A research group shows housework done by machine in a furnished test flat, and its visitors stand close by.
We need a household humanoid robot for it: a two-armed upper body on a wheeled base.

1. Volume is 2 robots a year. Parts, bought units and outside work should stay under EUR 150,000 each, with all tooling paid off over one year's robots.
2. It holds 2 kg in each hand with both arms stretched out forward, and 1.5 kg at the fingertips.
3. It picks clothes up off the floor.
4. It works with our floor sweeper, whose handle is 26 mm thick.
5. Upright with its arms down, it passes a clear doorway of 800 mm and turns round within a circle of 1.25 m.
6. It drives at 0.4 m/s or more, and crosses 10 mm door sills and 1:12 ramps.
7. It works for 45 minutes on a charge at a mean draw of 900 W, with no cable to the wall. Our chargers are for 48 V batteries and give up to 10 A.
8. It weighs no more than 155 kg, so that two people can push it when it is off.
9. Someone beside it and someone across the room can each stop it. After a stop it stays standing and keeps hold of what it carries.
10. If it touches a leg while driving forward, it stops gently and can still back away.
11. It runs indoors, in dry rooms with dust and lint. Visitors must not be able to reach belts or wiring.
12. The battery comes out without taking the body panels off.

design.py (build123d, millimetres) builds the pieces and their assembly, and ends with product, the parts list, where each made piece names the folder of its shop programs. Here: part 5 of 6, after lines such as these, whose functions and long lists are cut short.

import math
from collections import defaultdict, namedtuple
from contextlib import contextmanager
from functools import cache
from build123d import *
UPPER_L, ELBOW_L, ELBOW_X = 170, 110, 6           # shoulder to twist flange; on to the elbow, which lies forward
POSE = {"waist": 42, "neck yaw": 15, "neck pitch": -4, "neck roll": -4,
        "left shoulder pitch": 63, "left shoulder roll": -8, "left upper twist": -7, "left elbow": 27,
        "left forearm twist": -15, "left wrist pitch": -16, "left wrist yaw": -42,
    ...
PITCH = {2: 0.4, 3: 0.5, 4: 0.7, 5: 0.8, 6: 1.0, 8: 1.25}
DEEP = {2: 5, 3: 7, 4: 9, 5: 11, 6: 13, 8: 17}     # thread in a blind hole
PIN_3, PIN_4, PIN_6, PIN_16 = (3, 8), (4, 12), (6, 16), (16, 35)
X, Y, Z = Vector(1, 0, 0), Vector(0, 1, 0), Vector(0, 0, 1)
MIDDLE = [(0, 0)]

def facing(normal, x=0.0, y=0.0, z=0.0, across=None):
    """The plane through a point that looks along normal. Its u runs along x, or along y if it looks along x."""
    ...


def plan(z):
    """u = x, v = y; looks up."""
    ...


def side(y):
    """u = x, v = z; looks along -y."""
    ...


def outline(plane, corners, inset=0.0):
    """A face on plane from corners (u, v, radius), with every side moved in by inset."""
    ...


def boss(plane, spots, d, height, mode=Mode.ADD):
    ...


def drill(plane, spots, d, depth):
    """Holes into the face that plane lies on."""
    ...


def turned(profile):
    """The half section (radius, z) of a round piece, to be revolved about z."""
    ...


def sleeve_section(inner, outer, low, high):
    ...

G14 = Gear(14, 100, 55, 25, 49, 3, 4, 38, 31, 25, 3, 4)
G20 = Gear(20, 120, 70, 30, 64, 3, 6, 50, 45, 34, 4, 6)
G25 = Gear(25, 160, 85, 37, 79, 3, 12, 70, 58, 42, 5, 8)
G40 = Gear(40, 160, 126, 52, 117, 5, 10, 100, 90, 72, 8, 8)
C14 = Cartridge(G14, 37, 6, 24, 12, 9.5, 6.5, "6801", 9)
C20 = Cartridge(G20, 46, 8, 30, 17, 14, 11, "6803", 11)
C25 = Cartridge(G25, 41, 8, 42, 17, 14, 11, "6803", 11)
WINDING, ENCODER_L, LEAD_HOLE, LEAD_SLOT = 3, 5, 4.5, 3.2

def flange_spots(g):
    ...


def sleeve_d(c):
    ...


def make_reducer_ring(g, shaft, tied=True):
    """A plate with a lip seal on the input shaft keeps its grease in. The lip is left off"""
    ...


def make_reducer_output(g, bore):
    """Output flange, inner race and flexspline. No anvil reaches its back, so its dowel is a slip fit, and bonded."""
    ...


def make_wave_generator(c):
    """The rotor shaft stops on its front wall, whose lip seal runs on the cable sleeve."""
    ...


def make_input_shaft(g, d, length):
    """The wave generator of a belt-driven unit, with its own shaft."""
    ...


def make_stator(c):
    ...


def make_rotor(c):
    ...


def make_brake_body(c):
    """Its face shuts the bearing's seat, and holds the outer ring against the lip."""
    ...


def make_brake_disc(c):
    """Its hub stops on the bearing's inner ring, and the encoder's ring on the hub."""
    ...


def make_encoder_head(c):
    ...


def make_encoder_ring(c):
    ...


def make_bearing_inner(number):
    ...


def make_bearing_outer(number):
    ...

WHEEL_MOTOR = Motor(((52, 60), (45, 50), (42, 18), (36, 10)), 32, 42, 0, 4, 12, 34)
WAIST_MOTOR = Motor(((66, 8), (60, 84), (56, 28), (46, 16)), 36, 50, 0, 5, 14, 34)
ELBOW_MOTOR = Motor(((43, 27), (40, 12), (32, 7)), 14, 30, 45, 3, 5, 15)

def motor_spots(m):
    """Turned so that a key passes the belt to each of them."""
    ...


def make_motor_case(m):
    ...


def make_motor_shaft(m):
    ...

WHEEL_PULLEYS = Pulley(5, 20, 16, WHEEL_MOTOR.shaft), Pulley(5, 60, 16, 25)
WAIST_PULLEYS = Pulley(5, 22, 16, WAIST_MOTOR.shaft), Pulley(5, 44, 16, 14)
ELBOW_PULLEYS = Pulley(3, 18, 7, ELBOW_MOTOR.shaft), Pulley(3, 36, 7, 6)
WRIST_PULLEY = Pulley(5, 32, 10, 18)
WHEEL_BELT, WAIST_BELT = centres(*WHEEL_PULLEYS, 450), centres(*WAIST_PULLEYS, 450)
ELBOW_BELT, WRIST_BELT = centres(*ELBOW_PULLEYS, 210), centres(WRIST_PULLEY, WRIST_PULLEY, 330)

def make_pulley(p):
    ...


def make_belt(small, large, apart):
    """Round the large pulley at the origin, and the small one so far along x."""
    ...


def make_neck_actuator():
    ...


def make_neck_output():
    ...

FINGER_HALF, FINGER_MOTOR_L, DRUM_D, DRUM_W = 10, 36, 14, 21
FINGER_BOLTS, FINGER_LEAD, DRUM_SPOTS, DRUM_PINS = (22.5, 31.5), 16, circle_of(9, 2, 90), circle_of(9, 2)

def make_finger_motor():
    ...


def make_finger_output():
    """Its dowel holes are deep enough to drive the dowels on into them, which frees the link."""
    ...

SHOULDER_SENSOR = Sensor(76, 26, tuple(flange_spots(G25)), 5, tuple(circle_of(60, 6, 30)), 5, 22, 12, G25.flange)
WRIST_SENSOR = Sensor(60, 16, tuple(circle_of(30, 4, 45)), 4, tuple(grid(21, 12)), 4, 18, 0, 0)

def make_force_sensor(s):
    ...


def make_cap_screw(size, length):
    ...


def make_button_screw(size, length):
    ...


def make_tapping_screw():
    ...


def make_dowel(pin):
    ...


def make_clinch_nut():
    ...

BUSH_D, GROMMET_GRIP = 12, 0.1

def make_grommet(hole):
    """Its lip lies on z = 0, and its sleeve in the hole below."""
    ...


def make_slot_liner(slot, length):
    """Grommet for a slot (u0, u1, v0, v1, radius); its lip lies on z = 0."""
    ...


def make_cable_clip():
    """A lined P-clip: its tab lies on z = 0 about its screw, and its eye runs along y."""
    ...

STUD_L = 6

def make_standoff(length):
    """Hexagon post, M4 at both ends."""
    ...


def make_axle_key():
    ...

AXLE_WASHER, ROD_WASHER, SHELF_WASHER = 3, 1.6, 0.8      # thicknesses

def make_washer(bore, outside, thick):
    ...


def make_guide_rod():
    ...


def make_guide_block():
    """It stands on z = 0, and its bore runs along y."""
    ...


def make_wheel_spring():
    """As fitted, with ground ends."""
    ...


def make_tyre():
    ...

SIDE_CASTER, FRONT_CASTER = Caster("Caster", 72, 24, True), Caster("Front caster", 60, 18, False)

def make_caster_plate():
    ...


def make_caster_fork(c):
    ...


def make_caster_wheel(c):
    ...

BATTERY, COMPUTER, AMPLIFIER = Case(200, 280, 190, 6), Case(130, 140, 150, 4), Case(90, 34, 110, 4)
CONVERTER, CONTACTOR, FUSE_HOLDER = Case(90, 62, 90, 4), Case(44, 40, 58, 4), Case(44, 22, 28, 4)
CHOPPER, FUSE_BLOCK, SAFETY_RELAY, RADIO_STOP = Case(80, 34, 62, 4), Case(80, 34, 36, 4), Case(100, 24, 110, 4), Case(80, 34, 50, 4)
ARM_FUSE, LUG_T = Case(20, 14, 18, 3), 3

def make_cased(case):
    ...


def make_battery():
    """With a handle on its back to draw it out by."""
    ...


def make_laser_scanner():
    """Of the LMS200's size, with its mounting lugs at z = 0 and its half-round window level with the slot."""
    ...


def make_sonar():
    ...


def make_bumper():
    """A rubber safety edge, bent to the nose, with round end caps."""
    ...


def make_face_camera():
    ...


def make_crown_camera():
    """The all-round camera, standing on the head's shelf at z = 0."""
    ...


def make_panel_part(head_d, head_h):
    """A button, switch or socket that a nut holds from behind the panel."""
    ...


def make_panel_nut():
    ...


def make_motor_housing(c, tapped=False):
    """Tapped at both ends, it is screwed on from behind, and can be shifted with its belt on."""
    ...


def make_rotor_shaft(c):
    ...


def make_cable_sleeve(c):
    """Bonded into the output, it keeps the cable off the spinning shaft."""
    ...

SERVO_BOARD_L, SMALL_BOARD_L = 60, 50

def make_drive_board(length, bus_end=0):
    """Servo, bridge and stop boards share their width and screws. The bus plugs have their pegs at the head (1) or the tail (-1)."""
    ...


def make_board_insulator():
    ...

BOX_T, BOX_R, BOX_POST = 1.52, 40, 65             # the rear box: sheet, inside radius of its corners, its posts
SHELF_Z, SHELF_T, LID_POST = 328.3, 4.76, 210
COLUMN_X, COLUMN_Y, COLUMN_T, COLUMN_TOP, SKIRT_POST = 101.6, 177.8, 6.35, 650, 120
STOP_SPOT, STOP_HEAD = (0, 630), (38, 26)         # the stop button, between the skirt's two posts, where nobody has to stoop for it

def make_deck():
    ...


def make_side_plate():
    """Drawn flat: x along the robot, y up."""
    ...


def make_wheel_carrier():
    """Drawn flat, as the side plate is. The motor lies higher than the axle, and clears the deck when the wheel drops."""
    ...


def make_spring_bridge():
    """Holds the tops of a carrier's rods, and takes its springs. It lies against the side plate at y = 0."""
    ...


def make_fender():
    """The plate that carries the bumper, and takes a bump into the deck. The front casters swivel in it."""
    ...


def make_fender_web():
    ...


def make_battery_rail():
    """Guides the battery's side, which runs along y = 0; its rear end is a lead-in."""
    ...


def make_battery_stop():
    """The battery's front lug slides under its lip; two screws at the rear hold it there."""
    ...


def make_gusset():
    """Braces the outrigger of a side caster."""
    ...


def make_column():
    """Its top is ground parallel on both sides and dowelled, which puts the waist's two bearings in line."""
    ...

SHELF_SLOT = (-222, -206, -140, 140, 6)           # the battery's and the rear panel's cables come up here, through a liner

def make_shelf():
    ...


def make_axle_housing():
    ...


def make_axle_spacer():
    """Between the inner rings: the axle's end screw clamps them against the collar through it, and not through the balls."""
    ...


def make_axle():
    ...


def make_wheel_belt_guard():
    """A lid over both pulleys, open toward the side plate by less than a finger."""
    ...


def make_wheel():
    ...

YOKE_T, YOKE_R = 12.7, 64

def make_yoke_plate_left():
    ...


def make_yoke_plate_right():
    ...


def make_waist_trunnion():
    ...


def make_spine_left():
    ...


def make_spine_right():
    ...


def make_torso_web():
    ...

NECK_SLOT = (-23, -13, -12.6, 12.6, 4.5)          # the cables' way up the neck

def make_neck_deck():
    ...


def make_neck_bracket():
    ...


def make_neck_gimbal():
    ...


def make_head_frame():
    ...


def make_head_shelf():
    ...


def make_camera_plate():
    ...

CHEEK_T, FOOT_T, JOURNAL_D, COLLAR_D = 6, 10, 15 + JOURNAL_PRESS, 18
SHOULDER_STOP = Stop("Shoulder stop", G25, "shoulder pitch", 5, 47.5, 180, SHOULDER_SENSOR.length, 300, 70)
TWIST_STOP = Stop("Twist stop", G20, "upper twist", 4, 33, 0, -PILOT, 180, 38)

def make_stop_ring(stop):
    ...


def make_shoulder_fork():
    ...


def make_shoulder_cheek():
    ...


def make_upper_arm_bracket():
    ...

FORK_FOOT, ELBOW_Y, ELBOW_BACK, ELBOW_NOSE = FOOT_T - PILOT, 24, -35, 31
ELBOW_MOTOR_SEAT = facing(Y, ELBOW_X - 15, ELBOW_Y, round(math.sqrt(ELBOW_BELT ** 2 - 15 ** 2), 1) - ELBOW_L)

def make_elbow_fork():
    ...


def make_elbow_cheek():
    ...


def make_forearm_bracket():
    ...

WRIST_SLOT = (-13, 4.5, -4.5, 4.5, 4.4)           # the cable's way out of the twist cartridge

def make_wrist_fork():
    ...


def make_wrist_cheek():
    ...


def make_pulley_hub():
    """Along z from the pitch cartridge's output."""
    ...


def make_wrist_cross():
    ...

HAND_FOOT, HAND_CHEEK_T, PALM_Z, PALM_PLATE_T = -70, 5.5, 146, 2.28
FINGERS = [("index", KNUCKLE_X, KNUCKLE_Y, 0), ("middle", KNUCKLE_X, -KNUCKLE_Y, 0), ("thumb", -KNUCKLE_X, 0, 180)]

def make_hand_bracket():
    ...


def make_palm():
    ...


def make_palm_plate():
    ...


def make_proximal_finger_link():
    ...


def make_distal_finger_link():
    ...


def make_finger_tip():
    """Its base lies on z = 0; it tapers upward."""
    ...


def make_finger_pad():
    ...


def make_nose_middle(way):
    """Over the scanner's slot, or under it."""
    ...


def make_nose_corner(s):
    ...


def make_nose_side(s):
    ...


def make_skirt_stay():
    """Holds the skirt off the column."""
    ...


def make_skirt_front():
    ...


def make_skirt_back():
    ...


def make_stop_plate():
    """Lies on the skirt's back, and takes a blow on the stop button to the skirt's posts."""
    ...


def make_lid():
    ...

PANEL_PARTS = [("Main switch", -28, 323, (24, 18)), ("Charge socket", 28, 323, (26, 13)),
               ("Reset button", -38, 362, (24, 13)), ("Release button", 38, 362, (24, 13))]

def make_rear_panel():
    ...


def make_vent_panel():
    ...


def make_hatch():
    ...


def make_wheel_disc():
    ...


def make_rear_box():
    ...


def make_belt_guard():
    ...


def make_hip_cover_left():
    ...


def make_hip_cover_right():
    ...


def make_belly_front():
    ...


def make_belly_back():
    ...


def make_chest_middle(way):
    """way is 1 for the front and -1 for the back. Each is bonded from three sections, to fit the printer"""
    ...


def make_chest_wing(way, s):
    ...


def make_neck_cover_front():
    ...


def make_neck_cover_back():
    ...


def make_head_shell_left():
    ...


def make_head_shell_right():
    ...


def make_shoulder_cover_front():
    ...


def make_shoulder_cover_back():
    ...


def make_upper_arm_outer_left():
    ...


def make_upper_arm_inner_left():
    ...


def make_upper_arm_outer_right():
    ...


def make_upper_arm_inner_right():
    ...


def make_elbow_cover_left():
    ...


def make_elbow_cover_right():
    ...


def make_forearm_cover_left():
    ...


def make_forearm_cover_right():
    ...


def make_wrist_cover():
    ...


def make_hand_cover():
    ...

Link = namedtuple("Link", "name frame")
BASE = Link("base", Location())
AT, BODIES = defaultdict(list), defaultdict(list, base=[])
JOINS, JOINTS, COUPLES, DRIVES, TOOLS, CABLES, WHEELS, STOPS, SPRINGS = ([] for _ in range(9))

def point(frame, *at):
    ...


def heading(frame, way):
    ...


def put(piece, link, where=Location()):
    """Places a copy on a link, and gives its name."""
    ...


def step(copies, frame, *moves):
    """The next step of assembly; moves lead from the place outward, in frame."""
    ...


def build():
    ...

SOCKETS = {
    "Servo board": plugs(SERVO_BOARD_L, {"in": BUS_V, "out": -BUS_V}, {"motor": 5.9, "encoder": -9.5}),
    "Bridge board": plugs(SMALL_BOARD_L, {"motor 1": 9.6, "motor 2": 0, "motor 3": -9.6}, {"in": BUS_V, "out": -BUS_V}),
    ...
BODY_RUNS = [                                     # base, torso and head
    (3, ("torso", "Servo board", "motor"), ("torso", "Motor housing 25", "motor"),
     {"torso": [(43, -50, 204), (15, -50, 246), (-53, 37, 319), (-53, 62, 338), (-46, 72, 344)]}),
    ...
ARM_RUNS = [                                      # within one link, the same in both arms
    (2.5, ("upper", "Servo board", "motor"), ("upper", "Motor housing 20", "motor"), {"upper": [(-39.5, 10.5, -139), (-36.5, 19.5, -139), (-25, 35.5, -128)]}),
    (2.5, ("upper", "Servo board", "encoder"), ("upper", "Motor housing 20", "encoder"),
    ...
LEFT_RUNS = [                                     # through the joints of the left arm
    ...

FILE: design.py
    (2.5, ("elbow", "Servo board", "encoder", 1), ("fore", "Motor housing 14", "encoder"),
     {"elbow": [(10, -36.5, -87.5), (19, -38, -99.5), (25.5, -34, -110.5)], "fore": [(13, -27, -18), (1, -19, -24), (-12, -16.5, -30.5), (-28, -17.5, -44),
      (-40.5, -16.5, -53), (-46, -12, -60.5), (-44, -6, -67), (-35, -1, -70.5)]}),
    (3, ("wrist", "Servo board", "motor"), ("cross", "Motor housing 14", "motor"),
     {"wrist": [(26.5, -9.5, -59), (17.5, -28, -73.5), (-4, -35.5, -77), (-13, -14.5, -80)], "cross": [(-9.5, -2, 36.5)]}),
    (2.5, ("wrist", "Servo board", "encoder"), ("cross", "Motor housing 14", "encoder"),
     {"wrist": [(29, 14.5, -76), (15, 24.5, -89.5), (-4, 30, -84.5), (-17, 25, -73)], "cross": [(-37.5, 9.5, 51.5), (-28, 0.5, 39)]}),
    (3.5, ("wrist", "Servo board", "out"), ("hand", "Bridge board", "in", 1),
     {"wrist": [(35, 3, 24), (35, -7.5, 28), (35, -17, 25), (35, -27, 14.5), (35.5, -32, -4), (36, -29, -23), (37, -19, -40), (33, -2.5, -56), (26.5, 6.5, -67.5),
      (19.5, 7.5, -79), (14, 0.5, -90), (12.5, -14, -99.5)], "cross": [(8, -28.5, 23.5), (14, -35.5, 10.5), (19.5, -35.5, -8.5), (20.5, -32, -21),
      (20, -34.5, -29.5), (18.5, -42.5, -34)], "hand": [(16.5, -17, -58), (12.5, -33.5, -59), (8.5, -43.5, -70.5)]}),
    (2, ("hand", "Bridge board", "motor 2"), ("index", "Finger motor", "back"),
     {"hand": [(3, 45.5, -140), (12, 49, -144.5), (24.5, 50, -142.5), (37, 44, -137.5), (46, 34.5, -139), (49.5, 28.5, -146.5), (50, 26.5, -162.5)],
      "index": [(26.5, -3, -4.5), (26, -1, -21.5), (19, -0.5, -31)]}),
    (2, ("hand", "Bridge board", "motor 2", 1), ("middle", "Finger motor", "back"),
     {"hand": [(3.5, -43, -140.5), (11.5, -44.5, -144.5), (21.5, -48, -143), (32.5, -48.5, -137), (42, -43, -134), (47, -35, -137), (49.5, -28.5, -146.5),
      (47.5, -26.5, -161.5)], "middle": [(22.5, 2, -8), (22, 1, -24), (17.5, 0, -31.5)]}),
    (2, ("hand", "Bridge board", "motor 1", 1), ("thumb", "Thumb motor", "back"),
     {"hand": [(4.5, -45, -141.5), (-10.5, -46, -144.5), (-26.5, -41.5, -136.5), (-38, -28.5, -129), (-45.5, -13, -131), (-49, -1, -144), (-46.5, 3.5, -165)],
      "thumb": [(23.5, -2, -13), (20, -0.5, -29)]}),
]
RIGHT_RUNS = [                                    # through the joints of the right arm
    (4.5, ("torso", "Servo board", "out", 3), ("upper", "Servo board", "in"),
     {"torso": [(-68.5, -56, 229), (-59.5, -68.5, 253), (-37, -59.5, 273), (-13.5, -28, 288.5), (-1.5, -17, 315.5), (-1, -37, 340), (-2.5, -67, 344)],
      "shoulder": [(0.5, -76.5, 2), (8.5, -38, 22), (21, 2, 43)], "upper": [(17, -26.5, -52.5), (-6.5, -42, -50), (-32.5, -31.5, -48), (-41, -3.5, -54)]}),
    (3, ("torso", "Servo board", "motor", 3), ("shoulder", "Motor housing 25", "motor"),
     {"torso": [(-65, 38.5, 233.5), (-73.5, 40, 238), (-79.5, 33.5, 244), (-80, 26.5, 249), (-68.5, -13.5, 283.5), (-56.5, -17, 300), (-6.5, -21, 342),
      (2, -49, 348)], "shoulder": [(-2, -80, -2.5), (-3, -71, -2.5), (-9, -61.5, -1), (-24, -47, 0), (-26.5, -43, 0), (-27, -38, 0)]}),
    (2.5, ("torso", "Servo board", "encoder", 3), ("shoulder", "Motor housing 25", "encoder"),
     {"torso": [(-62.5, 37, 218.5), (-65, 40, 224.5), (-66.5, 37.5, 231.5), (-62, -16, 299.5), (-28.5, -22.5, 333.5), (-6.5, -35, 345.5), (-3.5, -37.5, 347),
      (-2, -41, 348), (-2, -45.5, 348.5)], "shoulder": [(-4, -76.5, 0), (-5.5, -66.5, 1.5), (-14, -59, 2), (-42, -47, 0), (-47, -41, 0)]}),
    (2.5, ("shoulder", "Shoulder force sensor", "lead"), ("torso", "Bridge board", "out"),
     {"shoulder": [(1.5, -96, -3)], "torso": [(3, -36, 341), (26.5, -13.5, 306), (33, -12, 301.5), (42, -16, 300), (45.5, -21.5, 296), (46, -32.5, 283),
      (51.5, -38, 267.5), (53, -36.5, 260.5), (52, -30, 257)]}),
    (4, ("upper", "Arm fuse", "out"), ("elbow", "Servo board", "in"),
     {"upper": [(-3.5, 1.5, -67), (-7.5, 1, -77), (-4, 0, -90.5)], "elbow": [(-1, -1.5, 57.5), (-2, -2.5, 20), (0.5, -2.5, -3.5), (9, 0, -19), (20, 6.5, -27),
      (28.5, 15.5, -27.5), (33.5, 26, -21.5), (31.5, 34.5, -12), (23.5, 40.5, 0), (8.5, 42.5, 13), (-9.5, 38, 22.5), (-26, 27, 28), (-34.5, 17, 28.5),
      (-40, 10, 23.5)]}),
    (3.5, ("elbow", "Servo board", "out", 1), ("wrist", "Servo board", "in", 1),
     {"elbow": [(15, -30, 11), (34, -11.5, 12), (40.5, 6.5, -10), (27.5, 12, -51.5)], "fore": [(19.5, 6.5, -27.5), (-3.5, 1, -54.5), (-6, -1, -108),
      (-10, 3.5, -139.5), (-22, 26.5, -147.5), (-30, 44.5, -129.5), (-34.5, 38.5, -103), (-39.5, 18.5, -97)]}),
    (3, ("elbow", "Servo board", "motor", 1), ("fore", "Motor housing 14", "motor"),
     {"elbow": [(-0.5, -37, -95.5)], "fore": [(-2, -33, -16.5), (-10.5, -13.5, -31.5), (-23.5, 6.5, -41.5), (-41.5, 14.5, -56), (-48.5, 10, -73),
      (-41.5, 2, -86.5)]}),
    (2.5, ("elbow", "Servo board", "encoder", 1), ("fore", "Motor housing 14", "encoder"),
     {"elbow": [(9.5, -40.5, -98.5), (24.5, -33, -106.5)], "fore": [(-3, -15.5, -38), (-26.5, -17.5, -46.5), (-47, -11.5, -50), (-45, 0, -67)]}),
    (3, ("wrist", "Servo board", "motor"), ("cross", "Motor housing 14", "motor"),
     {"wrist": [(27, 7, -67), (7.5, 29, -68.5), (-15.5, 20.5, -73.5)], "cross": [(-8, 3, 39.5)]}),
    (2.5, ("wrist", "Servo board", "encoder"), ("cross", "Motor housing 14", "encoder"),
     {"wrist": [(33, 6.5, -57.5), (26.5, 9, -65), (11, 20.5, -68), (-5, 29.5, -66), (-19.5, 29, -61.5), (-29.5, 19.5, -62.5), (-30, 8, -71)],
      "cross": [(-27, 0.5, 44)]}),
    (3.5, ("wrist", "Servo board", "out"), ("hand", "Bridge board", "in", 1),
     {"wrist": [(35, 1, 26), (34.5, -12, 27), (33.5, -24, 16), (32, -31.5, -7.5), (30, -27, -33.5), (29.5, -14.5, -49), (28.5, 7, -59.5), (25, 16.5, -71.5),
      (19.5, 14, -85.5)], "cross": [(16, 0, 38), (15, -22.5, 30), (15, -34, 14.5), (13.5, -35.5, -5)], "hand": [(10.5, -31.5, -39), (8, -41, -64)]}),
    (2, ("hand", "Bridge board", "motor 2"), ("index", "Finger motor", "back"),
     {"hand": [(4, 49, -142.5), (15, 57.5, -138), (29, 57, -127.5), (39, 46.5, -130), (49, 31, -145)], "index": [(25, -2, -2.5), (21.5, -0.5, -27)]}),
    (2, ("hand", "Bridge board", "motor 2", 1), ("middle", "Finger motor", "back"),
     {"hand": [(9.5, -46.5, -145), (28.5, -55.5, -135.5), (43, -42.5, -129), (49.5, -28, -149)], "middle": [(24.5, 1, -21.5)]}),
    (2, ("hand", "Bridge board", "motor 1", 1), ("thumb", "Thumb motor", "back"),
     {"hand": [(2, -48, -143.5), (-16.5, -50.5, -141.5), (-31.5, -41.5, -128), (-41.5, -21, -124.5), (-47.5, -2.5, -140)], "thumb": [(27, -3, -2),
      (24, -1, -25.5)]}),
]


def socket(links, key, piece, name, n=0):
    """A cable's end on the n-th such piece of a link: body, place and outward way."""
    copy = [copy for copy in BODIES[links[key].name] if copy.rpartition("-")[0] == piece][n]
    frame, (at, way) = AT[piece][int(copy.rpartition("-")[2]) - 1], SOCKETS[piece][name]
    return links[key].name, Vector(point(frame, *at)), Vector(heading(frame, way))


def lay(runs, links):
    for d, start, end, way in runs:
        (first, a, out), (last, b, back) = socket(links, *start), socket(links, *end)
        stops = [(first, a), *((links[key].name, Vector(point(links[key].frame, *at))) for key, points in way.items() for at in points), (last, b)]
        legs = [q - p for (_, p), (_, q) in zip(stops, stops[1:])]
        ways = [out, *(p * p.length + q * q.length for p, q in zip(legs, legs[1:])), -back]
        CABLES.append({"d": d, "finish": "black rubber", "through": [[body, list(at), [round(v, 4) for v in along.normalized()]] for (body, at), along in zip(stops, ways)]})


def harness(carriers, torso, head, arms):
    links = {"base": BASE, **{link.name: link for link in carriers}, "torso": torso, **dict(zip(("neck", "gimbal", "head"), head))}
    lay(BODY_RUNS, links)
    for arm, runs in zip(arms.values(), (LEFT_RUNS, RIGHT_RUNS)):
        lay(ARM_RUNS + runs, {**links, **arm._asdict(), **{name: link for (name, *_), link in zip(FINGERS, arm.fingers)}})


# ================================================================ the sweeper that it works with
GRIP_D, GRIP_L, POLE_D, POLE_L, SWIVEL_Z, SWEEPER_BEARING = 26, 170, 15, 1230, 52, 25
GRIP_SQUEEZE = 0.3


@cache
def make_sweeper_grip():
    """The handle lies along z, from the swivel at 0."""
    with BuildPart() as grip:
        r, low = GRIP_D / 2, POLE_L - GRIP_L
        revolve(turned([(POLE_D / 2, low), (r - 3, low), (r, low + 14), (r, POLE_L + 8, 8), (0, POLE_L + 8), (0, POLE_L), (POLE_D / 2, POLE_L)]), Axis.Z)
    return grip.part


@cache
def make_sweeper_pole():
    with BuildPart() as pole:
        revolve(sleeve_section(POLE_D - 2, POLE_D, 130, POLE_L), Axis.Z)
    return pole.part


@cache
def make_sweeper_battery():
    with BuildPart() as battery:
        extrude(outline(side(0), [(-12, 335, 4), (46, 365, 8), (46, 445, 8), (-12, 455, 4)]), 19, both=True)
        drill(plan(460), MIDDLE, POLE_D, 130)
    return battery.part


@cache
def make_sweeper_neck():
    with BuildPart() as neck:
        revolve(turned([(0, 0), (8, 0), (11, 30), (11, 150), (POLE_D / 2, 150), (POLE_D / 2, 130), (0, 130)]), Axis.Z)
        Sphere(14)
    return neck.part


@cache
def make_sweeper_head():
    with BuildPart() as head:
        extrude(outline(side(0), [(-68, 0, 4), (72, 0, 4), (72, 26, 10), (-20, 38, 60), (-68, 30, 8)]), 145, both=True)
        boss(plan(30), MIDDLE, 52, 11)
        with Locations((0, 0, SWIVEL_Z)):
            Sphere(14, mode=Mode.SUBTRACT)
    return head.part


def take_sweeper(hand):
    """Its handle lies across the palm, and its head on the floor."""
    sweeper = Link("sweeper", Location())
    held, up = Vector(point(hand.frame, 0, 0, GRIP_SQUEEZE - PALM_Z - PALM_PLATE_T - GRIP_D / 2)), Vector(heading(hand.frame, -Y))
    swivel = held - up * ((held.Z - SWIVEL_Z) / up.Z)
    handle = Plane(swivel, Z - up * up.Z, up)
    parts = [put(f"Sweeper {part}", sweeper, handle) for part in ("grip", "pole", "battery", "neck")]
    parts.append(put("Sweeper head", sweeper, Pos(swivel.X, swivel.Y) * Rot(0, 0, SWEEPER_BEARING)))
    step(parts, hand.frame, Y * 200)
    for joint in JOINTS:
        if joint["on"] == hand.name:
            joint["after"] = {"left shoulder pitch": 10, "sweeper": GRIP_L, (tip := joint["name"].replace("root", "tip")): -POSE[tip]}
    JOINTS.append({"name": "sweeper", "type": "slide", "on": hand.name, "moves": sweeper.name, "at": list(held), "axis": list(-up),
                   "range": [0, GRIP_L], "after": {"left shoulder pitch": 10}, "comes_out": True, "holds_by": [parts[0], "Palm plate-1"]})


ARM_JOINTS = ("shoulder pitch", "shoulder roll", "upper twist", "elbow", "forearm twist", "wrist pitch", "wrist yaw")


def stance(seconds, roll, waist, neck, left, right, grip):
    move = {"roll": roll, "waist": waist, **dict(zip(("neck yaw", "neck pitch", "neck roll"), neck))}
    for name, angles in (("left", left), ("right", right)):
        move.update({f"{name} {joint}": angle for joint, angle in zip(ARM_JOINTS, angles)})
    move.update({f"right {finger} {joint}": angle for finger, *_ in FINGERS for joint, angle in zip(("root", "tip"), grip)})
    return {"move": move, "seconds": seconds}


SHOW = [stance(0.6, 50, -8, (10, 11, 0), (-13, 1, 2, -1, 1, 6, 3), (4, 0, 0, -5, 0, 0, 0), (0, 0)),
        stance(0.6, 120, -16, (20, 22, 0), (-26, 2, 6, -1, 3, 11, 6), (8, 0, 0, -10, 0, 0, 0), (0, 0)),
        stance(0.8, 240, -8, (32, 18, 10), (-11, 9, 10, -1, 7, 5, 1), (0, 8, 0, 0, 20, 0, 0), (0, 0)),
        stance(0.8, 400, -2, (18, 10, 6), (0, 4, 4, -2, 2, 1, -1), (10, 4, 0, -6, 40, 10, 0), (0, 0)),
        stance(2.0, 500, -34, (-45, 28, -8), (-48, 4, 18, 16, 14, 0, 14), (112, -6, -30, -62, 85, 25, -20), (-20, -8)),
        stance(1.2, 500, -40, (-28, 10, 4), (-47, 4, 19, 15, 14, -6, 15), (84, 6, -5, -5, -10, -30, 18), (24, 40))]


# ================================================================ the product
STEEL, ALLOY, SHEET = "mild steel S235", "aluminium 6061-T6", "aluminium 5052-H32"
WHITE, GREY, BRIGHT, POLISHED, DARK = "#f3f1ea paint", "dark grey paint", "aluminium", "stainless steel", "blackened steel"
BLACK, RUBBER = "black plastic", "black rubber"


def made(name, material, finish):
    return {"folder": name.lower().replace(" ", "_"), "material": material, "finish": finish}


def bought(name, finish, grams, threads=None, **more):
    return {"bought": name, "finish": finish, "grams": grams, **({"threads": threads} if threads else {}), **more}


def threads(plane, spots, size, depth=None):
    return [{"male": False, "d": size, "pitch": PITCH[size], "from": point(plane.location, u, v, 0), "to": point(plane.location, u, v, -(depth or DEEP[size]))} for u, v in spots]


def output_threads(g):
    return threads(plan(0), flange_spots(g), g.flange_bolt)


def sensor_threads(s):
    return threads(plan(s.length), s.outer, s.outer_bolt)


FINGER_THREADS = threads(facing(-X, -FINGER_HALF, across=Y), [(0, -z) for z in FINGER_BOLTS], 3)
DRUM_THREADS = threads(side(-DRUM_W / 2), DRUM_SPOTS, 2, DRUM_W)


def panel_thread(male, start, end):
    return {"male": male, "d": 22, "pitch": 1, "from": [0, 0, start], "to": [0, 0, end]}


def standoff(length):
    stud = {"male": True, "d": 4, "pitch": PITCH[4], "from": [0, 0, 0], "to": [0, 0, -STUD_L]}
    return bought(f"steel hexagon post 10 AF, M4 x {length}, male and female", "zinc steel", round(0.68 * length), [stud, *threads(plan(length), MIDDLE, 4, 10)])


if __name__ == "__main__":
    torso, head, arms = build()
    assembly = Compound(children=[
        *[at * make_deck() for at in AT["Deck"]],  # Deck
        *[at * make_column() for at in AT["Column"]],  # Column
        *[at * make_side_plate() for at in AT["Side plate"]],  # Side plate
        *[at * make_gusset() for at in AT["Gusset"]],  # Gusset
        *[at * make_fender() for at in AT["Fender"]],  # Fender
        *[at * make_fender_web() for at in AT["Fender web"]],  # Fender web
        *[at * make_battery_rail() for at in AT["Battery rail"]],  # Battery rail
        *[at * make_battery_stop() for at in AT["Battery stop"]],  # Battery stop
        *[at * make_wheel_carrier() for at in AT["Wheel carrier"]],  # Wheel carrier
        *[at * make_spring_bridge() for at in AT["Spring bridge"]],  # Spring bridge
        *[at * make_axle_spacer() for at in AT["Axle spacer"]],  # Axle spacer
        *[at * make_axle() for at in AT["Axle"]],  # Axle
        *[at * make_axle_housing() for at in AT["Axle housing"]],  # Axle housing
        *[at * make_wheel() for at in AT["Wheel"]],  # Wheel
        *[at * make_yoke_plate_left() for at in AT["Yoke plate left"]],  # Yoke plate left
        *[at * make_yoke_plate_right() for at in AT["Yoke plate right"]],  # Yoke plate right
        *[at * make_waist_trunnion() for at in AT["Waist trunnion"]],  # Waist trunnion
        *[at * make_spine_left() for at in AT["Spine left"]],  # Spine left
        *[at * make_spine_right() for at in AT["Spine right"]],  # Spine right
        *[at * make_torso_web() for at in AT["Torso web"]],  # Torso web
        *[at * make_neck_deck() for at in AT["Neck deck"]],  # Neck deck
        *[at * make_neck_bracket() for at in AT["Neck bracket"]],  # Neck bracket
        *[at * make_neck_gimbal() for at in AT["Neck gimbal"]],  # Neck gimbal
        *[at * make_head_frame() for at in AT["Head frame"]],  # Head frame
        *[at * make_head_shelf() for at in AT["Head shelf"]],  # Head shelf
        *[at * make_camera_plate() for at in AT["Camera plate"]],  # Camera plate
        *[at * make_shoulder_fork() for at in AT["Shoulder fork"]],  # Shoulder fork
        *[at * make_shoulder_cheek() for at in AT["Shoulder cheek"]],  # Shoulder cheek
        *[at * make_upper_arm_bracket() for at in AT["Upper arm bracket"]],  # Upper arm bracket
        *[at * make_elbow_fork() for at in AT["Elbow fork"]],  # Elbow fork
        *[at * make_elbow_cheek() for at in AT["Elbow cheek"]],  # Elbow cheek
        *[at * make_forearm_bracket() for at in AT["Forearm bracket"]],  # Forearm bracket
        *[at * make_wrist_fork() for at in AT["Wrist fork"]],  # Wrist fork
        *[at * make_wrist_cheek() for at in AT["Wrist cheek"]],  # Wrist cheek
        *[at * make_pulley_hub() for at in AT["Pulley hub"]],  # Pulley hub
        *[at * make_palm() for at in AT["Palm"]],  # Palm
        *[at * make_proximal_finger_link() for at in AT["Proximal finger link"]],  # Proximal finger link
        *[at * make_distal_finger_link() for at in AT["Distal finger link"]],  # Distal finger link
        *[at * make_wrist_cross() for at in AT["Wrist cross"]],  # Wrist cross
        *[at * make_hand_bracket() for at in AT["Hand bracket"]],  # Hand bracket
        *[at * make_shelf() for at in AT["Shelf"]],  # Shelf
        *[at * make_palm_plate() for at in AT["Palm plate"]],  # Palm plate
        *[at * make_rear_box() for at in AT["Rear box"]],  # Rear box
        *[at * make_rear_panel() for at in AT["Rear panel"]],  # Rear panel
        *[at * make_hatch() for at in AT["Hatch"]],  # Hatch
        *[at * make_vent_panel() for at in AT["Vent panel"]],  # Vent panel
        *[at * make_stop_plate() for at in AT["Stop plate"]],  # Stop plate
        *[at * make_motor_housing(C14) for at in AT["Motor housing 14"]],  # Motor housing 14
        *[at * make_rotor_shaft(C14) for at in AT["Rotor shaft 14"]],  # Rotor shaft 14
        *[at * make_cable_sleeve(C14) for at in AT["Cable sleeve 14"]],  # Cable sleeve 14
        *[at * make_motor_housing(C20) for at in AT["Motor housing 20"]],  # Motor housing 20
        *[at * make_rotor_shaft(C20) for at in AT["Rotor shaft 20"]],  # Rotor shaft 20
        *[at * make_cable_sleeve(C20) for at in AT["Cable sleeve 20"]],  # Cable sleeve 20
        *[at * make_motor_housing(C25) for at in AT["Motor housing 25"]],  # Motor housing 25
        *[at * make_rotor_shaft(C25) for at in AT["Rotor shaft 25"]],  # Rotor shaft 25
        *[at * make_cable_sleeve(C25) for at in AT["Cable sleeve 25"]],  # Cable sleeve 25
        *[at * make_motor_housing(C14, tapped=True) for at in AT["Motor housing 14 tapped"]],  # Motor housing 14 tapped
        *[at * make_wheel_belt_guard() for at in AT["Wheel belt guard"]],  # Wheel belt guard
        *[at * make_slot_liner(NECK_SLOT, 8) for at in AT["Neck slot liner"]],  # Neck slot liner
        *[at * make_slot_liner(WRIST_SLOT, FORK_FOOT - 0.5) for at in AT["Wrist slot liner"]],  # Wrist slot liner
        *[at * make_slot_liner(SHELF_SLOT, SHELF_T) for at in AT["Shelf slot liner"]],  # Shelf slot liner
        *[at * make_cable_clip() for at in AT["Cable clip"]],  # Cable clip
        *[at * make_skirt_front() for at in AT["Skirt front"]],  # Skirt front
        *[at * make_skirt_back() for at in AT["Skirt back"]],  # Skirt back
        *[at * make_lid() for at in AT["Lid"]],  # Lid
        *[at * make_wheel_disc() for at in AT["Wheel disc"]],  # Wheel disc
        *[at * make_hip_cover_left() for at in AT["Hip cover left"]],  # Hip cover left
        *[at * make_hip_cover_right() for at in AT["Hip cover right"]],  # Hip cover right
        *[at * make_belly_front() for at in AT["Belly front"]],  # Belly front
        *[at * make_belly_back() for at in AT["Belly back"]],  # Belly back
        *[at * make_neck_cover_front() for at in AT["Neck cover front"]],  # Neck cover front
        *[at * make_neck_cover_back() for at in AT["Neck cover back"]],  # Neck cover back
        *[at * make_head_shell_left() for at in AT["Head shell left"]],  # Head shell left
        *[at * make_head_shell_right() for at in AT["Head shell right"]],  # Head shell right
        *[at * make_shoulder_cover_front() for at in AT["Shoulder cover front"]],  # Shoulder cover front
        *[at * make_shoulder_cover_back() for at in AT["Shoulder cover back"]],  # Shoulder cover back
        *[at * make_upper_arm_outer_left() for at in AT["Upper arm outer left"]],  # Upper arm outer left
        *[at * make_upper_arm_inner_left() for at in AT["Upper arm inner left"]],  # Upper arm inner left
        *[at * make_upper_arm_outer_right() for at in AT["Upper arm outer right"]],  # Upper arm outer right
        *[at * make_upper_arm_inner_right() for at in AT["Upper arm inner right"]],  # Upper arm inner right
        *[at * make_elbow_cover_left() for at in AT["Elbow cover left"]],  # Elbow cover left
        *[at * make_elbow_cover_right() for at in AT["Elbow cover right"]],  # Elbow cover right
        *[at * make_forearm_cover_left() for at in AT["Forearm cover left"]],  # Forearm cover left
        *[at * make_forearm_cover_right() for at in AT["Forearm cover right"]],  # Forearm cover right
        *[at * make_wrist_cover() for at in AT["Wrist cover"]],  # Wrist cover
        *[at * make_hand_cover() for at in AT["Hand cover"]],  # Hand cover
        *[at * make_nose_middle(1) for at in AT["Nose middle"]],  # Nose middle
        *[at * make_nose_middle(-1) for at in AT["Nose chin"]],  # Nose chin
        *[at * make_nose_corner(1) for at in AT["Nose corner left"]],  # Nose corner left
        *[at * make_nose_corner(-1) for at in AT["Nose corner right"]],  # Nose corner right
        *[at * make_nose_side(1) for at in AT["Nose side left"]],  # Nose side left
        *[at * make_nose_side(-1) for at in AT["Nose side right"]],  # Nose side right
        *[at * make_chest_middle(1) for at in AT["Chest front"]],  # Chest front
        *[at * make_chest_middle(-1) for at in AT["Chest back"]],  # Chest back
        *[at * make_chest_wing(1, 1) for at in AT["Chest front left wing"]],  # Chest front left wing
        *[at * make_chest_wing(1, -1) for at in AT["Chest front right wing"]],  # Chest front right wing
        *[at * make_chest_wing(-1, 1) for at in AT["Chest back left wing"]],  # Chest back left wing
        *[at * make_chest_wing(-1, -1) for at in AT["Chest back right wing"]],  # Chest back right wing
        *[at * make_belt_guard() for at in AT["Belt guard"]],  # Belt guard
        *[at * make_grommet(LEAD_HOLE) for at in AT["Grommet"]],  # Grommet
        *[at * make_grommet(BUSH_D) for at in AT["Cable bush"]],  # Cable bush
        *[at * make_stop_ring(SHOULDER_STOP) for at in AT["Shoulder stop"]],  # Shoulder stop
        *[at * make_stop_ring(TWIST_STOP) for at in AT["Twist stop"]],  # Twist stop
        *[at * make_skirt_stay() for at in AT["Skirt stay"]],  # Skirt stay
        *[at * make_board_insulator() for at in AT["Board insulator"]],  # Board insulator
        *[at * make_finger_tip() for at in AT["Finger tip"]],  # Finger tip
        *[at * make_finger_pad() for at in AT["Finger pad"]],  # Finger pad
        *[at * make_drive_board(SERVO_BOARD_L, 1) for at in AT["Servo board"]],  # Servo board
        *[at * make_drive_board(SMALL_BOARD_L, -1) for at in AT["Bridge board"]],  # Bridge board
        *[at * make_drive_board(SMALL_BOARD_L) for at in AT["Stop board"]],  # Stop board
        *[at * make_reducer_ring(G14, C14.shaft) for at in AT["Reducer 14 ring"]],  # Reducer 14 ring
        *[at * make_reducer_output(G14, sleeve_d(C14)) for at in AT["Reducer 14 output"]],  # Reducer 14 output
        *[at * make_wave_generator(C14) for at in AT["Wave generator 14"]],  # Wave generator 14
        *[at * make_stator(C14) for at in AT["Stator 14"]],  # Stator 14
        *[at * make_rotor(C14) for at in AT["Rotor 14"]],  # Rotor 14
        *[at * make_encoder_head(C14) for at in AT["Encoder head 14"]],  # Encoder head 14
        *[at * make_encoder_ring(C14) for at in AT["Encoder ring 14"]],  # Encoder ring 14
        *[at * make_brake_body(C14) for at in AT["Brake 14"]],  # Brake 14
        *[at * make_brake_disc(C14) for at in AT["Brake disc 14"]],  # Brake disc 14
        *[at * make_reducer_ring(G20, C20.shaft) for at in AT["Reducer 20 ring"]],  # Reducer 20 ring
        *[at * make_reducer_output(G20, sleeve_d(C20)) for at in AT["Reducer 20 output"]],  # Reducer 20 output
        *[at * make_wave_generator(C20) for at in AT["Wave generator 20"]],  # Wave generator 20
        *[at * make_stator(C20) for at in AT["Stator 20"]],  # Stator 20
        *[at * make_rotor(C20) for at in AT["Rotor 20"]],  # Rotor 20
        *[at * make_encoder_head(C20) for at in AT["Encoder head 20"]],  # Encoder head 20
        *[at * make_encoder_ring(C20) for at in AT["Encoder ring 20"]],  # Encoder ring 20
        *[at * make_brake_body(C20) for at in AT["Brake 20"]],  # Brake 20
        *[at * make_brake_disc(C20) for at in AT["Brake disc 20"]],  # Brake disc 20
        *[at * make_reducer_ring(G25, C25.shaft) for at in AT["Reducer 25 ring"]],  # Reducer 25 ring
        *[at * make_reducer_output(G25, sleeve_d(C25)) for at in AT["Reducer 25 output"]],  # Reducer 25 output
        *[at * make_wave_generator(C25) for at in AT["Wave generator 25"]],  # Wave generator 25
        *[at * make_stator(C25) for at in AT["Stator 25"]],  # Stator 25
        *[at * make_rotor(C25) for at in AT["Rotor 25"]],  # Rotor 25
        *[at * make_encoder_head(C25) for at in AT["Encoder head 25"]],  # Encoder head 25
        *[at * make_encoder_ring(C25) for at in AT["Encoder ring 25"]],  # Encoder ring 25
        *[at * make_brake_body(C25) for at in AT["Brake 25"]],  # Brake 25
        *[at * make_brake_disc(C25) for at in AT["Brake disc 25"]],  # Brake disc 25
        *[at * make_reducer_ring(G40, WAIST_PULLEYS[1].bore, tied=False) for at in AT["Waist reducer ring"]],  # Waist reducer ring
        *[at * make_reducer_output(G40, 10) for at in AT["Waist reducer output"]],  # Waist reducer output
        *[at * make_input_shaft(G40, WAIST_PULLEYS[1].bore, YOKE_T + 18) for at in AT["Waist input shaft"]],  # Waist input shaft
        *[at * make_reducer_ring(G20, ELBOW_PULLEYS[1].bore, tied=False) for at in AT["Elbow reducer ring"]],  # Elbow reducer ring
        *[at * make_reducer_output(G20, 10) for at in AT["Elbow reducer output"]],  # Elbow reducer output
        *[at * make_input_shaft(G20, ELBOW_PULLEYS[1].bore, CHEEK_T + 8.5) for at in AT["Elbow input shaft"]],  # Elbow input shaft
        *[at * make_motor_case(WAIST_MOTOR) for at in AT["Waist motor"]],  # Waist motor
        *[at * make_motor_shaft(WAIST_MOTOR) for at in AT["Waist motor shaft"]],  # Waist motor shaft
        *[at * make_motor_case(ELBOW_MOTOR) for at in AT["Elbow motor"]],  # Elbow motor
        *[at * make_motor_shaft(ELBOW_MOTOR) for at in AT["Elbow motor shaft"]],  # Elbow motor shaft
        *[at * make_motor_case(WHEEL_MOTOR) for at in AT["Wheel motor"]],  # Wheel motor
        *[at * make_motor_shaft(WHEEL_MOTOR) for at in AT["Wheel motor shaft"]],  # Wheel motor shaft
        *[at * make_pulley(WHEEL_PULLEYS[0]) for at in AT["Wheel motor pulley"]],  # Wheel motor pulley
        *[at * make_pulley(WHEEL_PULLEYS[1]) for at in AT["Wheel pulley"]],  # Wheel pulley
        *[at * make_belt(*WHEEL_PULLEYS, WHEEL_BELT) for at in AT["Wheel belt"]],  # Wheel belt
        *[at * make_pulley(WAIST_PULLEYS[0]) for at in AT["Waist motor pulley"]],  # Waist motor pulley
        *[at * make_pulley(WAIST_PULLEYS[1]) for at in AT["Waist pulley"]],  # Waist pulley
        *[at * make_belt(*WAIST_PULLEYS, WAIST_BELT) for at in AT["Waist belt"]],  # Waist belt
        *[at * make_pulley(ELBOW_PULLEYS[0]) for at in AT["Elbow motor pulley"]],  # Elbow motor pulley
        *[at * make_pulley(ELBOW_PULLEYS[1]) for at in AT["Elbow pulley"]],  # Elbow pulley
        *[at * make_belt(*ELBOW_PULLEYS, math.hypot(ELBOW_MOTOR_SEAT.origin.X - ELBOW_X, ELBOW_MOTOR_SEAT.origin.Z + ELBOW_L)) for at in AT["Elbow belt"]],  # Elbow belt
        *[at * make_pulley(WRIST_PULLEY) for at in AT["Wrist pulley"]],  # Wrist pulley
        *[at * make_belt(WRIST_PULLEY, WRIST_PULLEY, WRIST_BELT) for at in AT["Wrist belt"]],  # Wrist belt
        *[at * make_bearing_outer("6801") for at in AT["Bearing 6801 outer ring"]],  # Bearing 6801 outer ring
        *[at * make_bearing_inner("6801") for at in AT["Bearing 6801 inner ring"]],  # Bearing 6801 inner ring
        *[at * make_bearing_outer("6802") for at in AT["Bearing 6802 outer ring"]],  # Bearing 6802 outer ring
        *[at * make_bearing_inner("6802") for at in AT["Bearing 6802 inner ring"]],  # Bearing 6802 inner ring
        *[at * make_bearing_outer("6803") for at in AT["Bearing 6803 outer ring"]],  # Bearing 6803 outer ring
        *[at * make_bearing_inner("6803") for at in AT["Bearing 6803 inner ring"]],  # Bearing 6803 inner ring

        *[at * make_bearing_outer("6805") for at in AT["Bearing 6805 outer ring"]],  # Bearing 6805 outer ring
        *[at * make_bearing_inner("6805") for at in AT["Bearing 6805 inner ring"]],  # Bearing 6805 inner ring
        *[at * make_neck_actuator() for at in AT["Neck actuator"]],  # Neck actuator
        *[at * make_neck_output() for at in AT["Neck actuator output"]],  # Neck actuator output
        *[at * make_finger_motor() for at in AT["Finger motor"]],  # Finger motor
        *[at * make_finger_output() for at in AT["Finger motor output"]],  # Finger motor output
        *[at * make_finger_motor() for at in AT["Thumb motor"]],  # Thumb motor
        *[at * make_finger_output() for at in AT["Thumb motor output"]],  # Thumb motor output
        *[at * make_force_sensor(SHOULDER_SENSOR) for at in AT["Shoulder force sensor"]],  # Shoulder force sensor
        *[at * make_force_sensor(WRIST_SENSOR) for at in AT["Wrist force sensor"]],  # Wrist force sensor
        *[at * make_axle_key() for at in AT["Axle key"]],  # Axle key
        *[at * make_washer(8.4, 30, AXLE_WASHER) for at in AT["Axle washer"]],  # Axle washer
        *[at * make_washer(6.4, 18, ROD_WASHER) for at in AT["Rod washer"]],  # Rod washer
        *[at * make_washer(3.2, 9, SHELF_WASHER) for at in AT["Shelf washer"]],  # Shelf washer
        *[at * make_guide_rod() for at in AT["Guide rod"]],  # Guide rod
        *[at * make_guide_block() for at in AT["Guide block"]],  # Guide block
        *[at * make_wheel_spring() for at in AT["Wheel spring"]],  # Wheel spring
        *[at * make_tyre() for at in AT["Tyre"]],  # Tyre
        *[at * make_caster_plate() for at in AT["Caster plate"]],  # Caster plate
        *[at * make_caster_fork(SIDE_CASTER) for at in AT["Caster fork"]],  # Caster fork
        *[at * make_caster_wheel(SIDE_CASTER) for at in AT["Caster wheel"]],  # Caster wheel
        *[at * make_caster_plate() for at in AT["Front caster plate"]],  # Front caster plate
        *[at * make_caster_fork(FRONT_CASTER) for at in AT["Front caster fork"]],  # Front caster fork
        *[at * make_caster_wheel(FRONT_CASTER) for at in AT["Front caster wheel"]],  # Front caster wheel
        *[at * make_battery() for at in AT["Battery"]],  # Battery
        *[at * make_cased(COMPUTER) for at in AT["Computer"]],  # Computer
        *[at * make_cased(AMPLIFIER) for at in AT["Servo amplifier"]],  # Servo amplifier
        *[at * make_cased(CONVERTER) for at in AT["Converter"]],  # Converter
        *[at * make_cased(CONTACTOR) for at in AT["Contactor"]],  # Contactor
        *[at * make_cased(FUSE_BLOCK) for at in AT["Fuse block"]],  # Fuse block
        *[at * make_cased(FUSE_HOLDER) for at in AT["Fuse holder"]],  # Fuse holder
        *[at * make_cased(FUSE_HOLDER) for at in AT["Charge fuse holder"]],  # Charge fuse holder
        *[at * make_cased(ARM_FUSE) for at in AT["Arm fuse"]],  # Arm fuse
        *[at * make_cased(CHOPPER) for at in AT["Brake chopper"]],  # Brake chopper
        *[at * make_cased(SAFETY_RELAY) for at in AT["Safety relay"]],  # Safety relay
        *[at * make_cased(RADIO_STOP) for at in AT["Radio stop"]],  # Radio stop
        *[at * make_laser_scanner() for at in AT["Laser scanner"]],  # Laser scanner
        *[at * make_sonar() for at in AT["Sonar"]],  # Sonar
        *[at * make_bumper() for at in AT["Bumper"]],  # Bumper
        *[at * make_face_camera() for at in AT["Face camera"]],  # Face camera
        *[at * make_crown_camera() for at in AT["All-round camera"]],  # All-round camera
        *[at * make_panel_part(*STOP_HEAD) for at in AT["Stop button"]],  # Stop button
        *[at * make_panel_part(*PANEL_PARTS[0][3]) for at in AT["Main switch"]],  # Main switch
        *[at * make_panel_part(*PANEL_PARTS[1][3]) for at in AT["Charge socket"]],  # Charge socket
        *[at * make_panel_part(*PANEL_PARTS[2][3]) for at in AT["Reset button"]],  # Reset button
        *[at * make_panel_part(*PANEL_PARTS[3][3]) for at in AT["Release button"]],  # Release button
        *[at * make_panel_nut() for at in AT["Panel nut"]],  # Panel nut
        *[at * make_standoff(LID_POST) for at in AT["Lid post"]],  # Lid post
        *[at * make_standoff(BOX_POST) for at in AT["Box post"]],  # Box post
        *[at * make_standoff(SKIRT_POST) for at in AT["Skirt post"]],  # Skirt post
        *[at * make_sweeper_grip() for at in AT["Sweeper grip"]],  # Sweeper grip
        *[at * make_sweeper_pole() for at in AT["Sweeper pole"]],  # Sweeper pole
        *[at * make_sweeper_battery() for at in AT["Sweeper battery"]],  # Sweeper battery
        *[at * make_sweeper_neck() for at in AT["Sweeper neck"]],  # Sweeper neck
        *[at * make_sweeper_head() for at in AT["Sweeper head"]],  # Sweeper head
        *[at * make_tapping_screw() for at in AT["Tapping screw"]],  # Tapping screw
        *[at * make_clinch_nut() for at in AT["Clinch nut"]],  # Clinch nut
        *[at * make_dowel(PIN_3) for at in AT["Dowel 3x8"]],  # Dowel 3x8
        *[at * make_dowel(PIN_4) for at in AT["Dowel 4x12"]],  # Dowel 4x12
        *[at * make_dowel(PIN_6) for at in AT["Dowel 6x16"]],  # Dowel 6x16
        *[at * make_dowel(PIN_16) for at in AT["Dowel 16x35"]],  # Dowel 16x35
        *[at * make_button_screw(3, 6) for at in AT["Button screw M3x6 with lock patch"]],  # Button screw M3x6 with lock patch
        *[at * make_button_screw(3, 8) for at in AT["Button screw M3x8 with lock patch"]],  # Button screw M3x8 with lock patch
        *[at * make_button_screw(3, 10) for at in AT["Button screw M3x10 with lock patch"]],  # Button screw M3x10 with lock patch
        *[at * make_button_screw(4, 8) for at in AT["Button screw M4x8 with lock patch"]],  # Button screw M4x8 with lock patch
        *[at * make_cap_screw(2, 8) for at in AT["Cap screw M2x8 with lock patch"]],  # Cap screw M2x8 with lock patch
        *[at * make_cap_screw(2, 10) for at in AT["Cap screw M2x10 with lock patch"]],  # Cap screw M2x10 with lock patch
        *[at * make_cap_screw(2, 20) for at in AT["Cap screw M2x20 with lock patch"]],  # Cap screw M2x20 with lock patch
        *[at * make_cap_screw(3, 8) for at in AT["Cap screw M3x8 with lock patch"]],  # Cap screw M3x8 with lock patch
        *[at * make_cap_screw(3, 10) for at in AT["Cap screw M3x10 with lock patch"]],  # Cap screw M3x10 with lock patch
        *[at * make_cap_screw(3, 12) for at in AT["Cap screw M3x12 with lock patch"]],  # Cap screw M3x12 with lock patch
        *[at * make_cap_screw(3, 35) for at in AT["Cap screw M3x35 with lock patch"]],  # Cap screw M3x35 with lock patch
        *[at * make_cap_screw(3, 50) for at in AT["Cap screw M3x50 with lock patch"]],  # Cap screw M3x50 with lock patch
        *[at * make_cap_screw(3, 55) for at in AT["Cap screw M3x55 with lock patch"]],  # Cap screw M3x55 with lock patch
        *[at * make_cap_screw(3, 60) for at in AT["Cap screw M3x60 with lock patch"]],  # Cap screw M3x60 with lock patch
        *[at * make_cap_screw(3, 65) for at in AT["Cap screw M3x65 with lock patch"]],  # Cap screw M3x65 with lock patch
        *[at * make_cap_screw(4, 8) for at in AT["Cap screw M4x8 with lock patch"]],  # Cap screw M4x8 with lock patch
        *[at * make_cap_screw(4, 10) for at in AT["Cap screw M4x10 with lock patch"]],  # Cap screw M4x10 with lock patch
        *[at * make_cap_screw(4, 12) for at in AT["Cap screw M4x12 with lock patch"]],  # Cap screw M4x12 with lock patch
        *[at * make_cap_screw(4, 16) for at in AT["Cap screw M4x16 with lock patch"]],  # Cap screw M4x16 with lock patch
        *[at * make_cap_screw(5, 10) for at in AT["Cap screw M5x10 with lock patch"]],  # Cap screw M5x10 with lock patch
        *[at * make_cap_screw(5, 12) for at in AT["Cap screw M5x12 with lock patch"]],  # Cap screw M5x12 with lock patch
        *[at * make_cap_screw(5, 16) for at in AT["Cap screw M5x16 with lock patch"]],  # Cap screw M5x16 with lock patch
        *[at * make_cap_screw(5, 20) for at in AT["Cap screw M5x20 with lock patch"]],  # Cap screw M5x20 with lock patch
        *[at * make_cap_screw(6, 12) for at in AT["Cap screw M6x12 with lock patch"]],  # Cap screw M6x12 with lock patch
        *[at * make_cap_screw(6, 20) for at in AT["Cap screw M6x20 with lock patch"]],  # Cap screw M6x20 with lock patch
        *[at * make_cap_screw(8, 16) for at in AT["Cap screw M8x16 with lock patch"]],  # Cap screw M8x16 with lock patch
        *[at * make_cap_screw(8, 20) for at in AT["Cap screw M8x20 with lock patch"]],  # Cap screw M8x20 with lock patch
    ])
    product = {
        "name": "Assistant Robot AR, wheeled household humanoid robot",
        "yearly": 2,
        "pieces": {
            "Deck": made("Deck", STEEL, GREY),
            "Column": made("Column", STEEL, GREY),
            "Side plate": made("Side plate", STEEL, GREY),
            "Gusset": made("Gusset", STEEL, GREY),
            "Fender": made("Fender", STEEL, GREY),
            "Fender web": made("Fender web", STEEL, GREY),
            "Battery rail": made("Battery rail", STEEL, GREY),
            "Battery stop": made("Battery stop", ALLOY, BRIGHT),
            "Wheel carrier": made("Wheel carrier", STEEL, GREY),
            "Spring bridge": made("Spring bridge", ALLOY, BRIGHT),
            "Axle spacer": made("Axle spacer", "stainless steel 303", "stainless steel"),
            "Axle": made("Axle", "steel C45", "blackened steel"),
            "Axle housing": made("Axle housing", ALLOY, BRIGHT),
            "Wheel": made("Wheel", ALLOY, BRIGHT),
            "Yoke plate left": made("Yoke plate left", ALLOY, BRIGHT),
            "Yoke plate right": made("Yoke plate right", ALLOY, BRIGHT),
            "Waist trunnion": made("Waist trunnion", ALLOY, BRIGHT),
            "Spine left": made("Spine left", ALLOY, BRIGHT),
            "Spine right": made("Spine right", ALLOY, BRIGHT),
            "Torso web": made("Torso web", ALLOY, BRIGHT),
            "Neck deck": made("Neck deck", ALLOY, BRIGHT),
            "Neck bracket": made("Neck bracket", ALLOY, BRIGHT),
            "Neck gimbal": made("Neck gimbal", ALLOY, BRIGHT),
            "Head frame": made("Head frame", ALLOY, BRIGHT),
            "Head shelf": made("Head shelf", ALLOY, BRIGHT),
            "Camera plate": made("Camera plate", ALLOY, BRIGHT),
            "Shoulder fork": made("Shoulder fork", ALLOY, BRIGHT),
            "Shoulder cheek": made("Shoulder cheek", ALLOY, BRIGHT),
            "Upper arm bracket": made("Upper arm bracket", ALLOY, BRIGHT),
            "Elbow fork": made("Elbow fork", ALLOY, BRIGHT),
            "Elbow cheek": made("Elbow cheek", ALLOY, BRIGHT),
            "Forearm bracket": made("Forearm bracket", ALLOY, BRIGHT),
            "Wrist fork": made("Wrist fork", ALLOY, BRIGHT),
            "Wrist cheek": made("Wrist cheek", ALLOY, BRIGHT),
            "Pulley hub": made("Pulley hub", ALLOY, BRIGHT),
            "Palm": made("Palm", ALLOY, BRIGHT),
            "Proximal finger link": made("Proximal finger link", ALLOY, WHITE),
            "Distal finger link": made("Distal finger link", ALLOY, WHITE),
            "Wrist cross": made("Wrist cross", ALLOY, WHITE),
            "Hand bracket": made("Hand bracket", ALLOY, WHITE),
            "Shelf": made("Shelf", SHEET, BRIGHT),
            "Palm plate": made("Palm plate", SHEET, "#d8c4a0 paint"),
            "Rear box": made("Rear box", SHEET, WHITE),
            "Rear panel": made("Rear panel", SHEET, "black paint"),
            "Hatch": made("Hatch", SHEET, WHITE),
            "Vent panel": made("Vent panel", SHEET, "black paint"),
            "Stop plate": made("Stop plate", SHEET, "#e8b800 paint"),
            "Motor housing 14": made("Motor housing 14", ALLOY, BRIGHT),
            "Rotor shaft 14": made("Rotor shaft 14", "stainless steel 303", "stainless steel"),
            "Cable sleeve 14": made("Cable sleeve 14", ALLOY, BRIGHT),
            "Motor housing 20": made("Motor housing 20", ALLOY, BRIGHT),
            "Rotor shaft 20": made("Rotor shaft 20", "stainless steel 303", "stainless steel"),
            "Cable sleeve 20": made("Cable sleeve 20", ALLOY, BRIGHT),
            "Motor housing 25": made("Motor housing 25", ALLOY, BRIGHT),
            "Rotor shaft 25": made("Rotor shaft 25", "stainless steel 303", "stainless steel"),
            "Cable sleeve 25": made("Cable sleeve 25", ALLOY, BRIGHT),
            "Motor housing 14 tapped": made("Motor housing 14 tapped", ALLOY, BRIGHT),
            "Wheel belt guard": made("Wheel belt guard", "PA12", "white plastic"),
            "Neck slot liner": bought("silicone slot grommet, 65 round", RUBBER, 0.4, material="silicone"),
            "Wrist slot liner": bought("silicone slot grommet, 45 round", RUBBER, 0.3, material="silicone"),
            "Shelf slot liner": bought("silicone edge grommet strip, 580 long", RUBBER, 4, material="silicone"),
            "Cable clip": bought("rubber-lined P-clip 19 mm, for M4", DARK, 6),
            "Skirt front": made("Skirt front", "ABS", WHITE),
            "Skirt back": made("Skirt back", "ABS", WHITE),
            "Lid": made("Lid", "ABS", WHITE),
            "Wheel disc": made("Wheel disc", "PETG", WHITE),
            "Hip cover left": made("Hip cover left", "PA12", WHITE),
            "Hip cover right": made("Hip cover right", "PA12", WHITE),
            "Belly front": made("Belly front", "PA12", WHITE),
            "Belly back": made("Belly back", "PA12", WHITE),
            "Neck cover front": made("Neck cover front", "PA12", WHITE),
            "Neck cover back": made("Neck cover back", "PA12", WHITE),
            "Head shell left": made("Head shell left", "PA12", WHITE),
            "Head shell right": made("Head shell right", "PA12", WHITE),
            "Shoulder cover front": made("Shoulder cover front", "PA12", WHITE),
            "Shoulder cover back": made("Shoulder cover back", "PA12", WHITE),
            "Upper arm outer left": made("Upper arm outer left", "PA12", WHITE),
            "Upper arm inner left": made("Upper arm inner left", "PA12", WHITE),
            "Upper arm outer right": made("Upper arm outer right", "PA12", WHITE),
            "Upper arm inner right": made("Upper arm inner right", "PA12", WHITE),
            "Elbow cover left": made("Elbow cover left", "PA12", WHITE),
            "Elbow cover right": made("Elbow cover right", "PA12", WHITE),
            "Forearm cover left": made("Forearm cover left", "PA12", WHITE),
            "Forearm cover right": made("Forearm cover right", "PA12", WHITE),
            "Wrist cover": made("Wrist cover", "PA12", WHITE),
            "Hand cover": made("Hand cover", "PA12", WHITE),
            "Nose middle": made("Nose middle", "PA12", WHITE),
            "Nose chin": made("Nose chin", "PA12", WHITE),
            "Nose corner left": made("Nose corner left", "PA12", WHITE),
            "Nose corner right": made("Nose corner right", "PA12", WHITE),
            "Nose side left": made("Nose side left", "PA12", WHITE),
            "Nose side right": made("Nose side right", "PA12", WHITE),
            "Chest front": made("Chest front", "PA12", WHITE),
            "Chest back": made("Chest back", "PA12", WHITE),
            "Chest front left wing": made("Chest front left wing", "PA12", WHITE),
            "Chest front right wing": made("Chest front right wing", "PA12", WHITE),
            "Chest back left wing": made("Chest back left wing", "PA12", WHITE),
            "Chest back right wing": made("Chest back right wing", "PA12", WHITE),
            "Belt guard": made("Belt guard", "PA12", "white plastic"),
            "Grommet": bought("silicone sleeve grommet for a 4.5 mm hole", RUBBER, 0.1, material="silicone"),
            "Cable bush": bought("silicone sleeve grommet for a 12 mm hole", RUBBER, 0.3, material="silicone"),
            "Shoulder stop": made("Shoulder stop", ALLOY, BRIGHT),
            "Twist stop": made("Twist stop", ALLOY, BRIGHT),
            "Skirt stay": made("Skirt stay", "PA12", "white plastic"),
            "Board insulator": made("Board insulator", "acetal (POM)", "white plastic"),
            "Finger tip": made("Finger tip", "rubber NBR", RUBBER),
            "Finger pad": made("Finger pad", "rubber NBR", "grey rubber"),
            "Servo board": made("Servo board", "FR4", "green plastic"),
            "Bridge board": made("Bridge board", "FR4", "green plastic"),
            "Stop board": made("Stop board", "FR4", "green plastic"),
            "Reducer 14 ring": bought("strain wave reducer size 14, 100:1, hollow, with lip seals and crossed-roller bearing", DARK, 200),
            "Reducer 14 output": bought("strain wave reducer size 14, 100:1, hollow, with lip seals and crossed-roller bearing", POLISHED, 80, output_threads(G14)),
            "Wave generator 14": bought("strain wave reducer size 14, 100:1, hollow, with lip seals and crossed-roller bearing", POLISHED, 38),
            "Stator 14": bought("frameless brushless motor 38 x 6, 30 W 48 V, 0.10 N m rated, 0.32 N m peak", "copper", 40),
            "Rotor 14": bought("frameless brushless motor 38 x 6, 30 W 48 V, 0.10 N m rated, 0.32 N m peak", DARK, 13),
            "Encoder head 14": bought("absolute ring encoder size 14, multi-turn without battery, 3.3 V SSI, for a 12 mm shaft", BLACK, 6),
            "Encoder ring 14": bought("absolute ring encoder size 14, multi-turn without battery, 3.3 V SSI, for a 12 mm shaft", POLISHED, 6),
            "Brake 14": bought("spring-applied brake 0.1 N m, 24 V 3 W", DARK, 32),
            "Brake disc 14": bought("spring-applied brake 0.1 N m, 24 V 3 W", POLISHED, 8),
            "Reducer 20 ring": bought("strain wave reducer size 20, 120:1, hollow, with lip seals and crossed-roller bearing", DARK, 370),
            "Reducer 20 output": bought("strain wave reducer size 20, 120:1, hollow, with lip seals and crossed-roller bearing", POLISHED, 210, output_threads(G20)),
            "Wave generator 20": bought("strain wave reducer size 20, 120:1, hollow, with lip seals and crossed-roller bearing", POLISHED, 70),
            "Stator 20": bought("frameless brushless motor 50 x 8, 90 W 48 V, 0.30 N m rated, 0.96 N m peak", "copper", 62),
            "Rotor 20": bought("frameless brushless motor 50 x 8, 90 W 48 V, 0.30 N m rated, 0.96 N m peak", DARK, 25),
            "Encoder head 20": bought("absolute ring encoder size 20, multi-turn without battery, 3.3 V SSI, for a 17 mm shaft", BLACK, 6),
            "Encoder ring 20": bought("absolute ring encoder size 20, multi-turn without battery, 3.3 V SSI, for a 17 mm shaft", POLISHED, 6),
            "Brake 20": bought("spring-applied brake 0.4 N m, 24 V 5 W", DARK, 65),
            "Brake disc 20": bought("spring-applied brake 0.4 N m, 24 V 5 W", POLISHED, 15),
            "Reducer 25 ring": bought("strain wave reducer size 25, 160:1, hollow, with lip seals and crossed-roller bearing", DARK, 600),
            "Reducer 25 output": bought("strain wave reducer size 25, 160:1, hollow, with lip seals and crossed-roller bearing", POLISHED, 380, output_threads(G25)),
            "Wave generator 25": bought("strain wave reducer size 25, 160:1, hollow, with lip seals and crossed-roller bearing", POLISHED, 120),
            "Stator 25": bought("frameless brushless motor 70 x 8, 150 W 48 V, 0.50 N m rated, 1.6 N m peak", "copper", 130),
            "Rotor 25": bought("frameless brushless motor 70 x 8, 150 W 48 V, 0.50 N m rated, 1.6 N m peak", DARK, 62),
            "Encoder head 25": bought("absolute ring encoder size 25, multi-turn without battery, 3.3 V SSI, for a 17 mm shaft", BLACK, 14),
            "Encoder ring 25": bought("absolute ring encoder size 25, multi-turn without battery, 3.3 V SSI, for a 17 mm shaft", POLISHED, 6),
            "Brake 25": bought("spring-applied brake 0.6 N m, 24 V 5 W", DARK, 130),
            "Brake disc 25": bought("spring-applied brake 0.6 N m, 24 V 5 W", POLISHED, 25),
            "Waist reducer ring": bought("strain wave reducer size 40, 160:1, sealed, with input shaft and crossed-roller bearing", DARK, 1750),
            "Waist reducer output": bought("strain wave reducer size 40, 160:1, sealed, with input shaft and crossed-roller bearing", POLISHED, 1250, output_threads(G40)),
            "Waist input shaft": bought("strain wave reducer size 40, 160:1, sealed, with input shaft and crossed-roller bearing", POLISHED, 520),
            "Elbow reducer ring": bought("strain wave reducer size 20, 120:1, sealed, with input shaft and crossed-roller bearing", DARK, 370),
            "Elbow reducer output": bought("strain wave reducer size 20, 120:1, sealed, with input shaft and crossed-roller bearing", POLISHED, 210, output_threads(G20)),
            "Elbow input shaft": bought("strain wave reducer size 20, 120:1, sealed, with input shaft and crossed-roller bearing", POLISHED, 90),
            "Waist motor": bought("brushless servo motor 400 W 48 V, 1.27 N m rated, with multi-turn absolute encoder without battery and 24 V spring brake 1.3 N m", BLACK, 1690, threads(plan(0), motor_spots(WAIST_MOTOR), WAIST_MOTOR.bolt)),
            "Waist motor shaft": bought("brushless servo motor 400 W 48 V, 1.27 N m rated, with multi-turn absolute encoder without battery and 24 V spring brake 1.3 N m", POLISHED, 60),
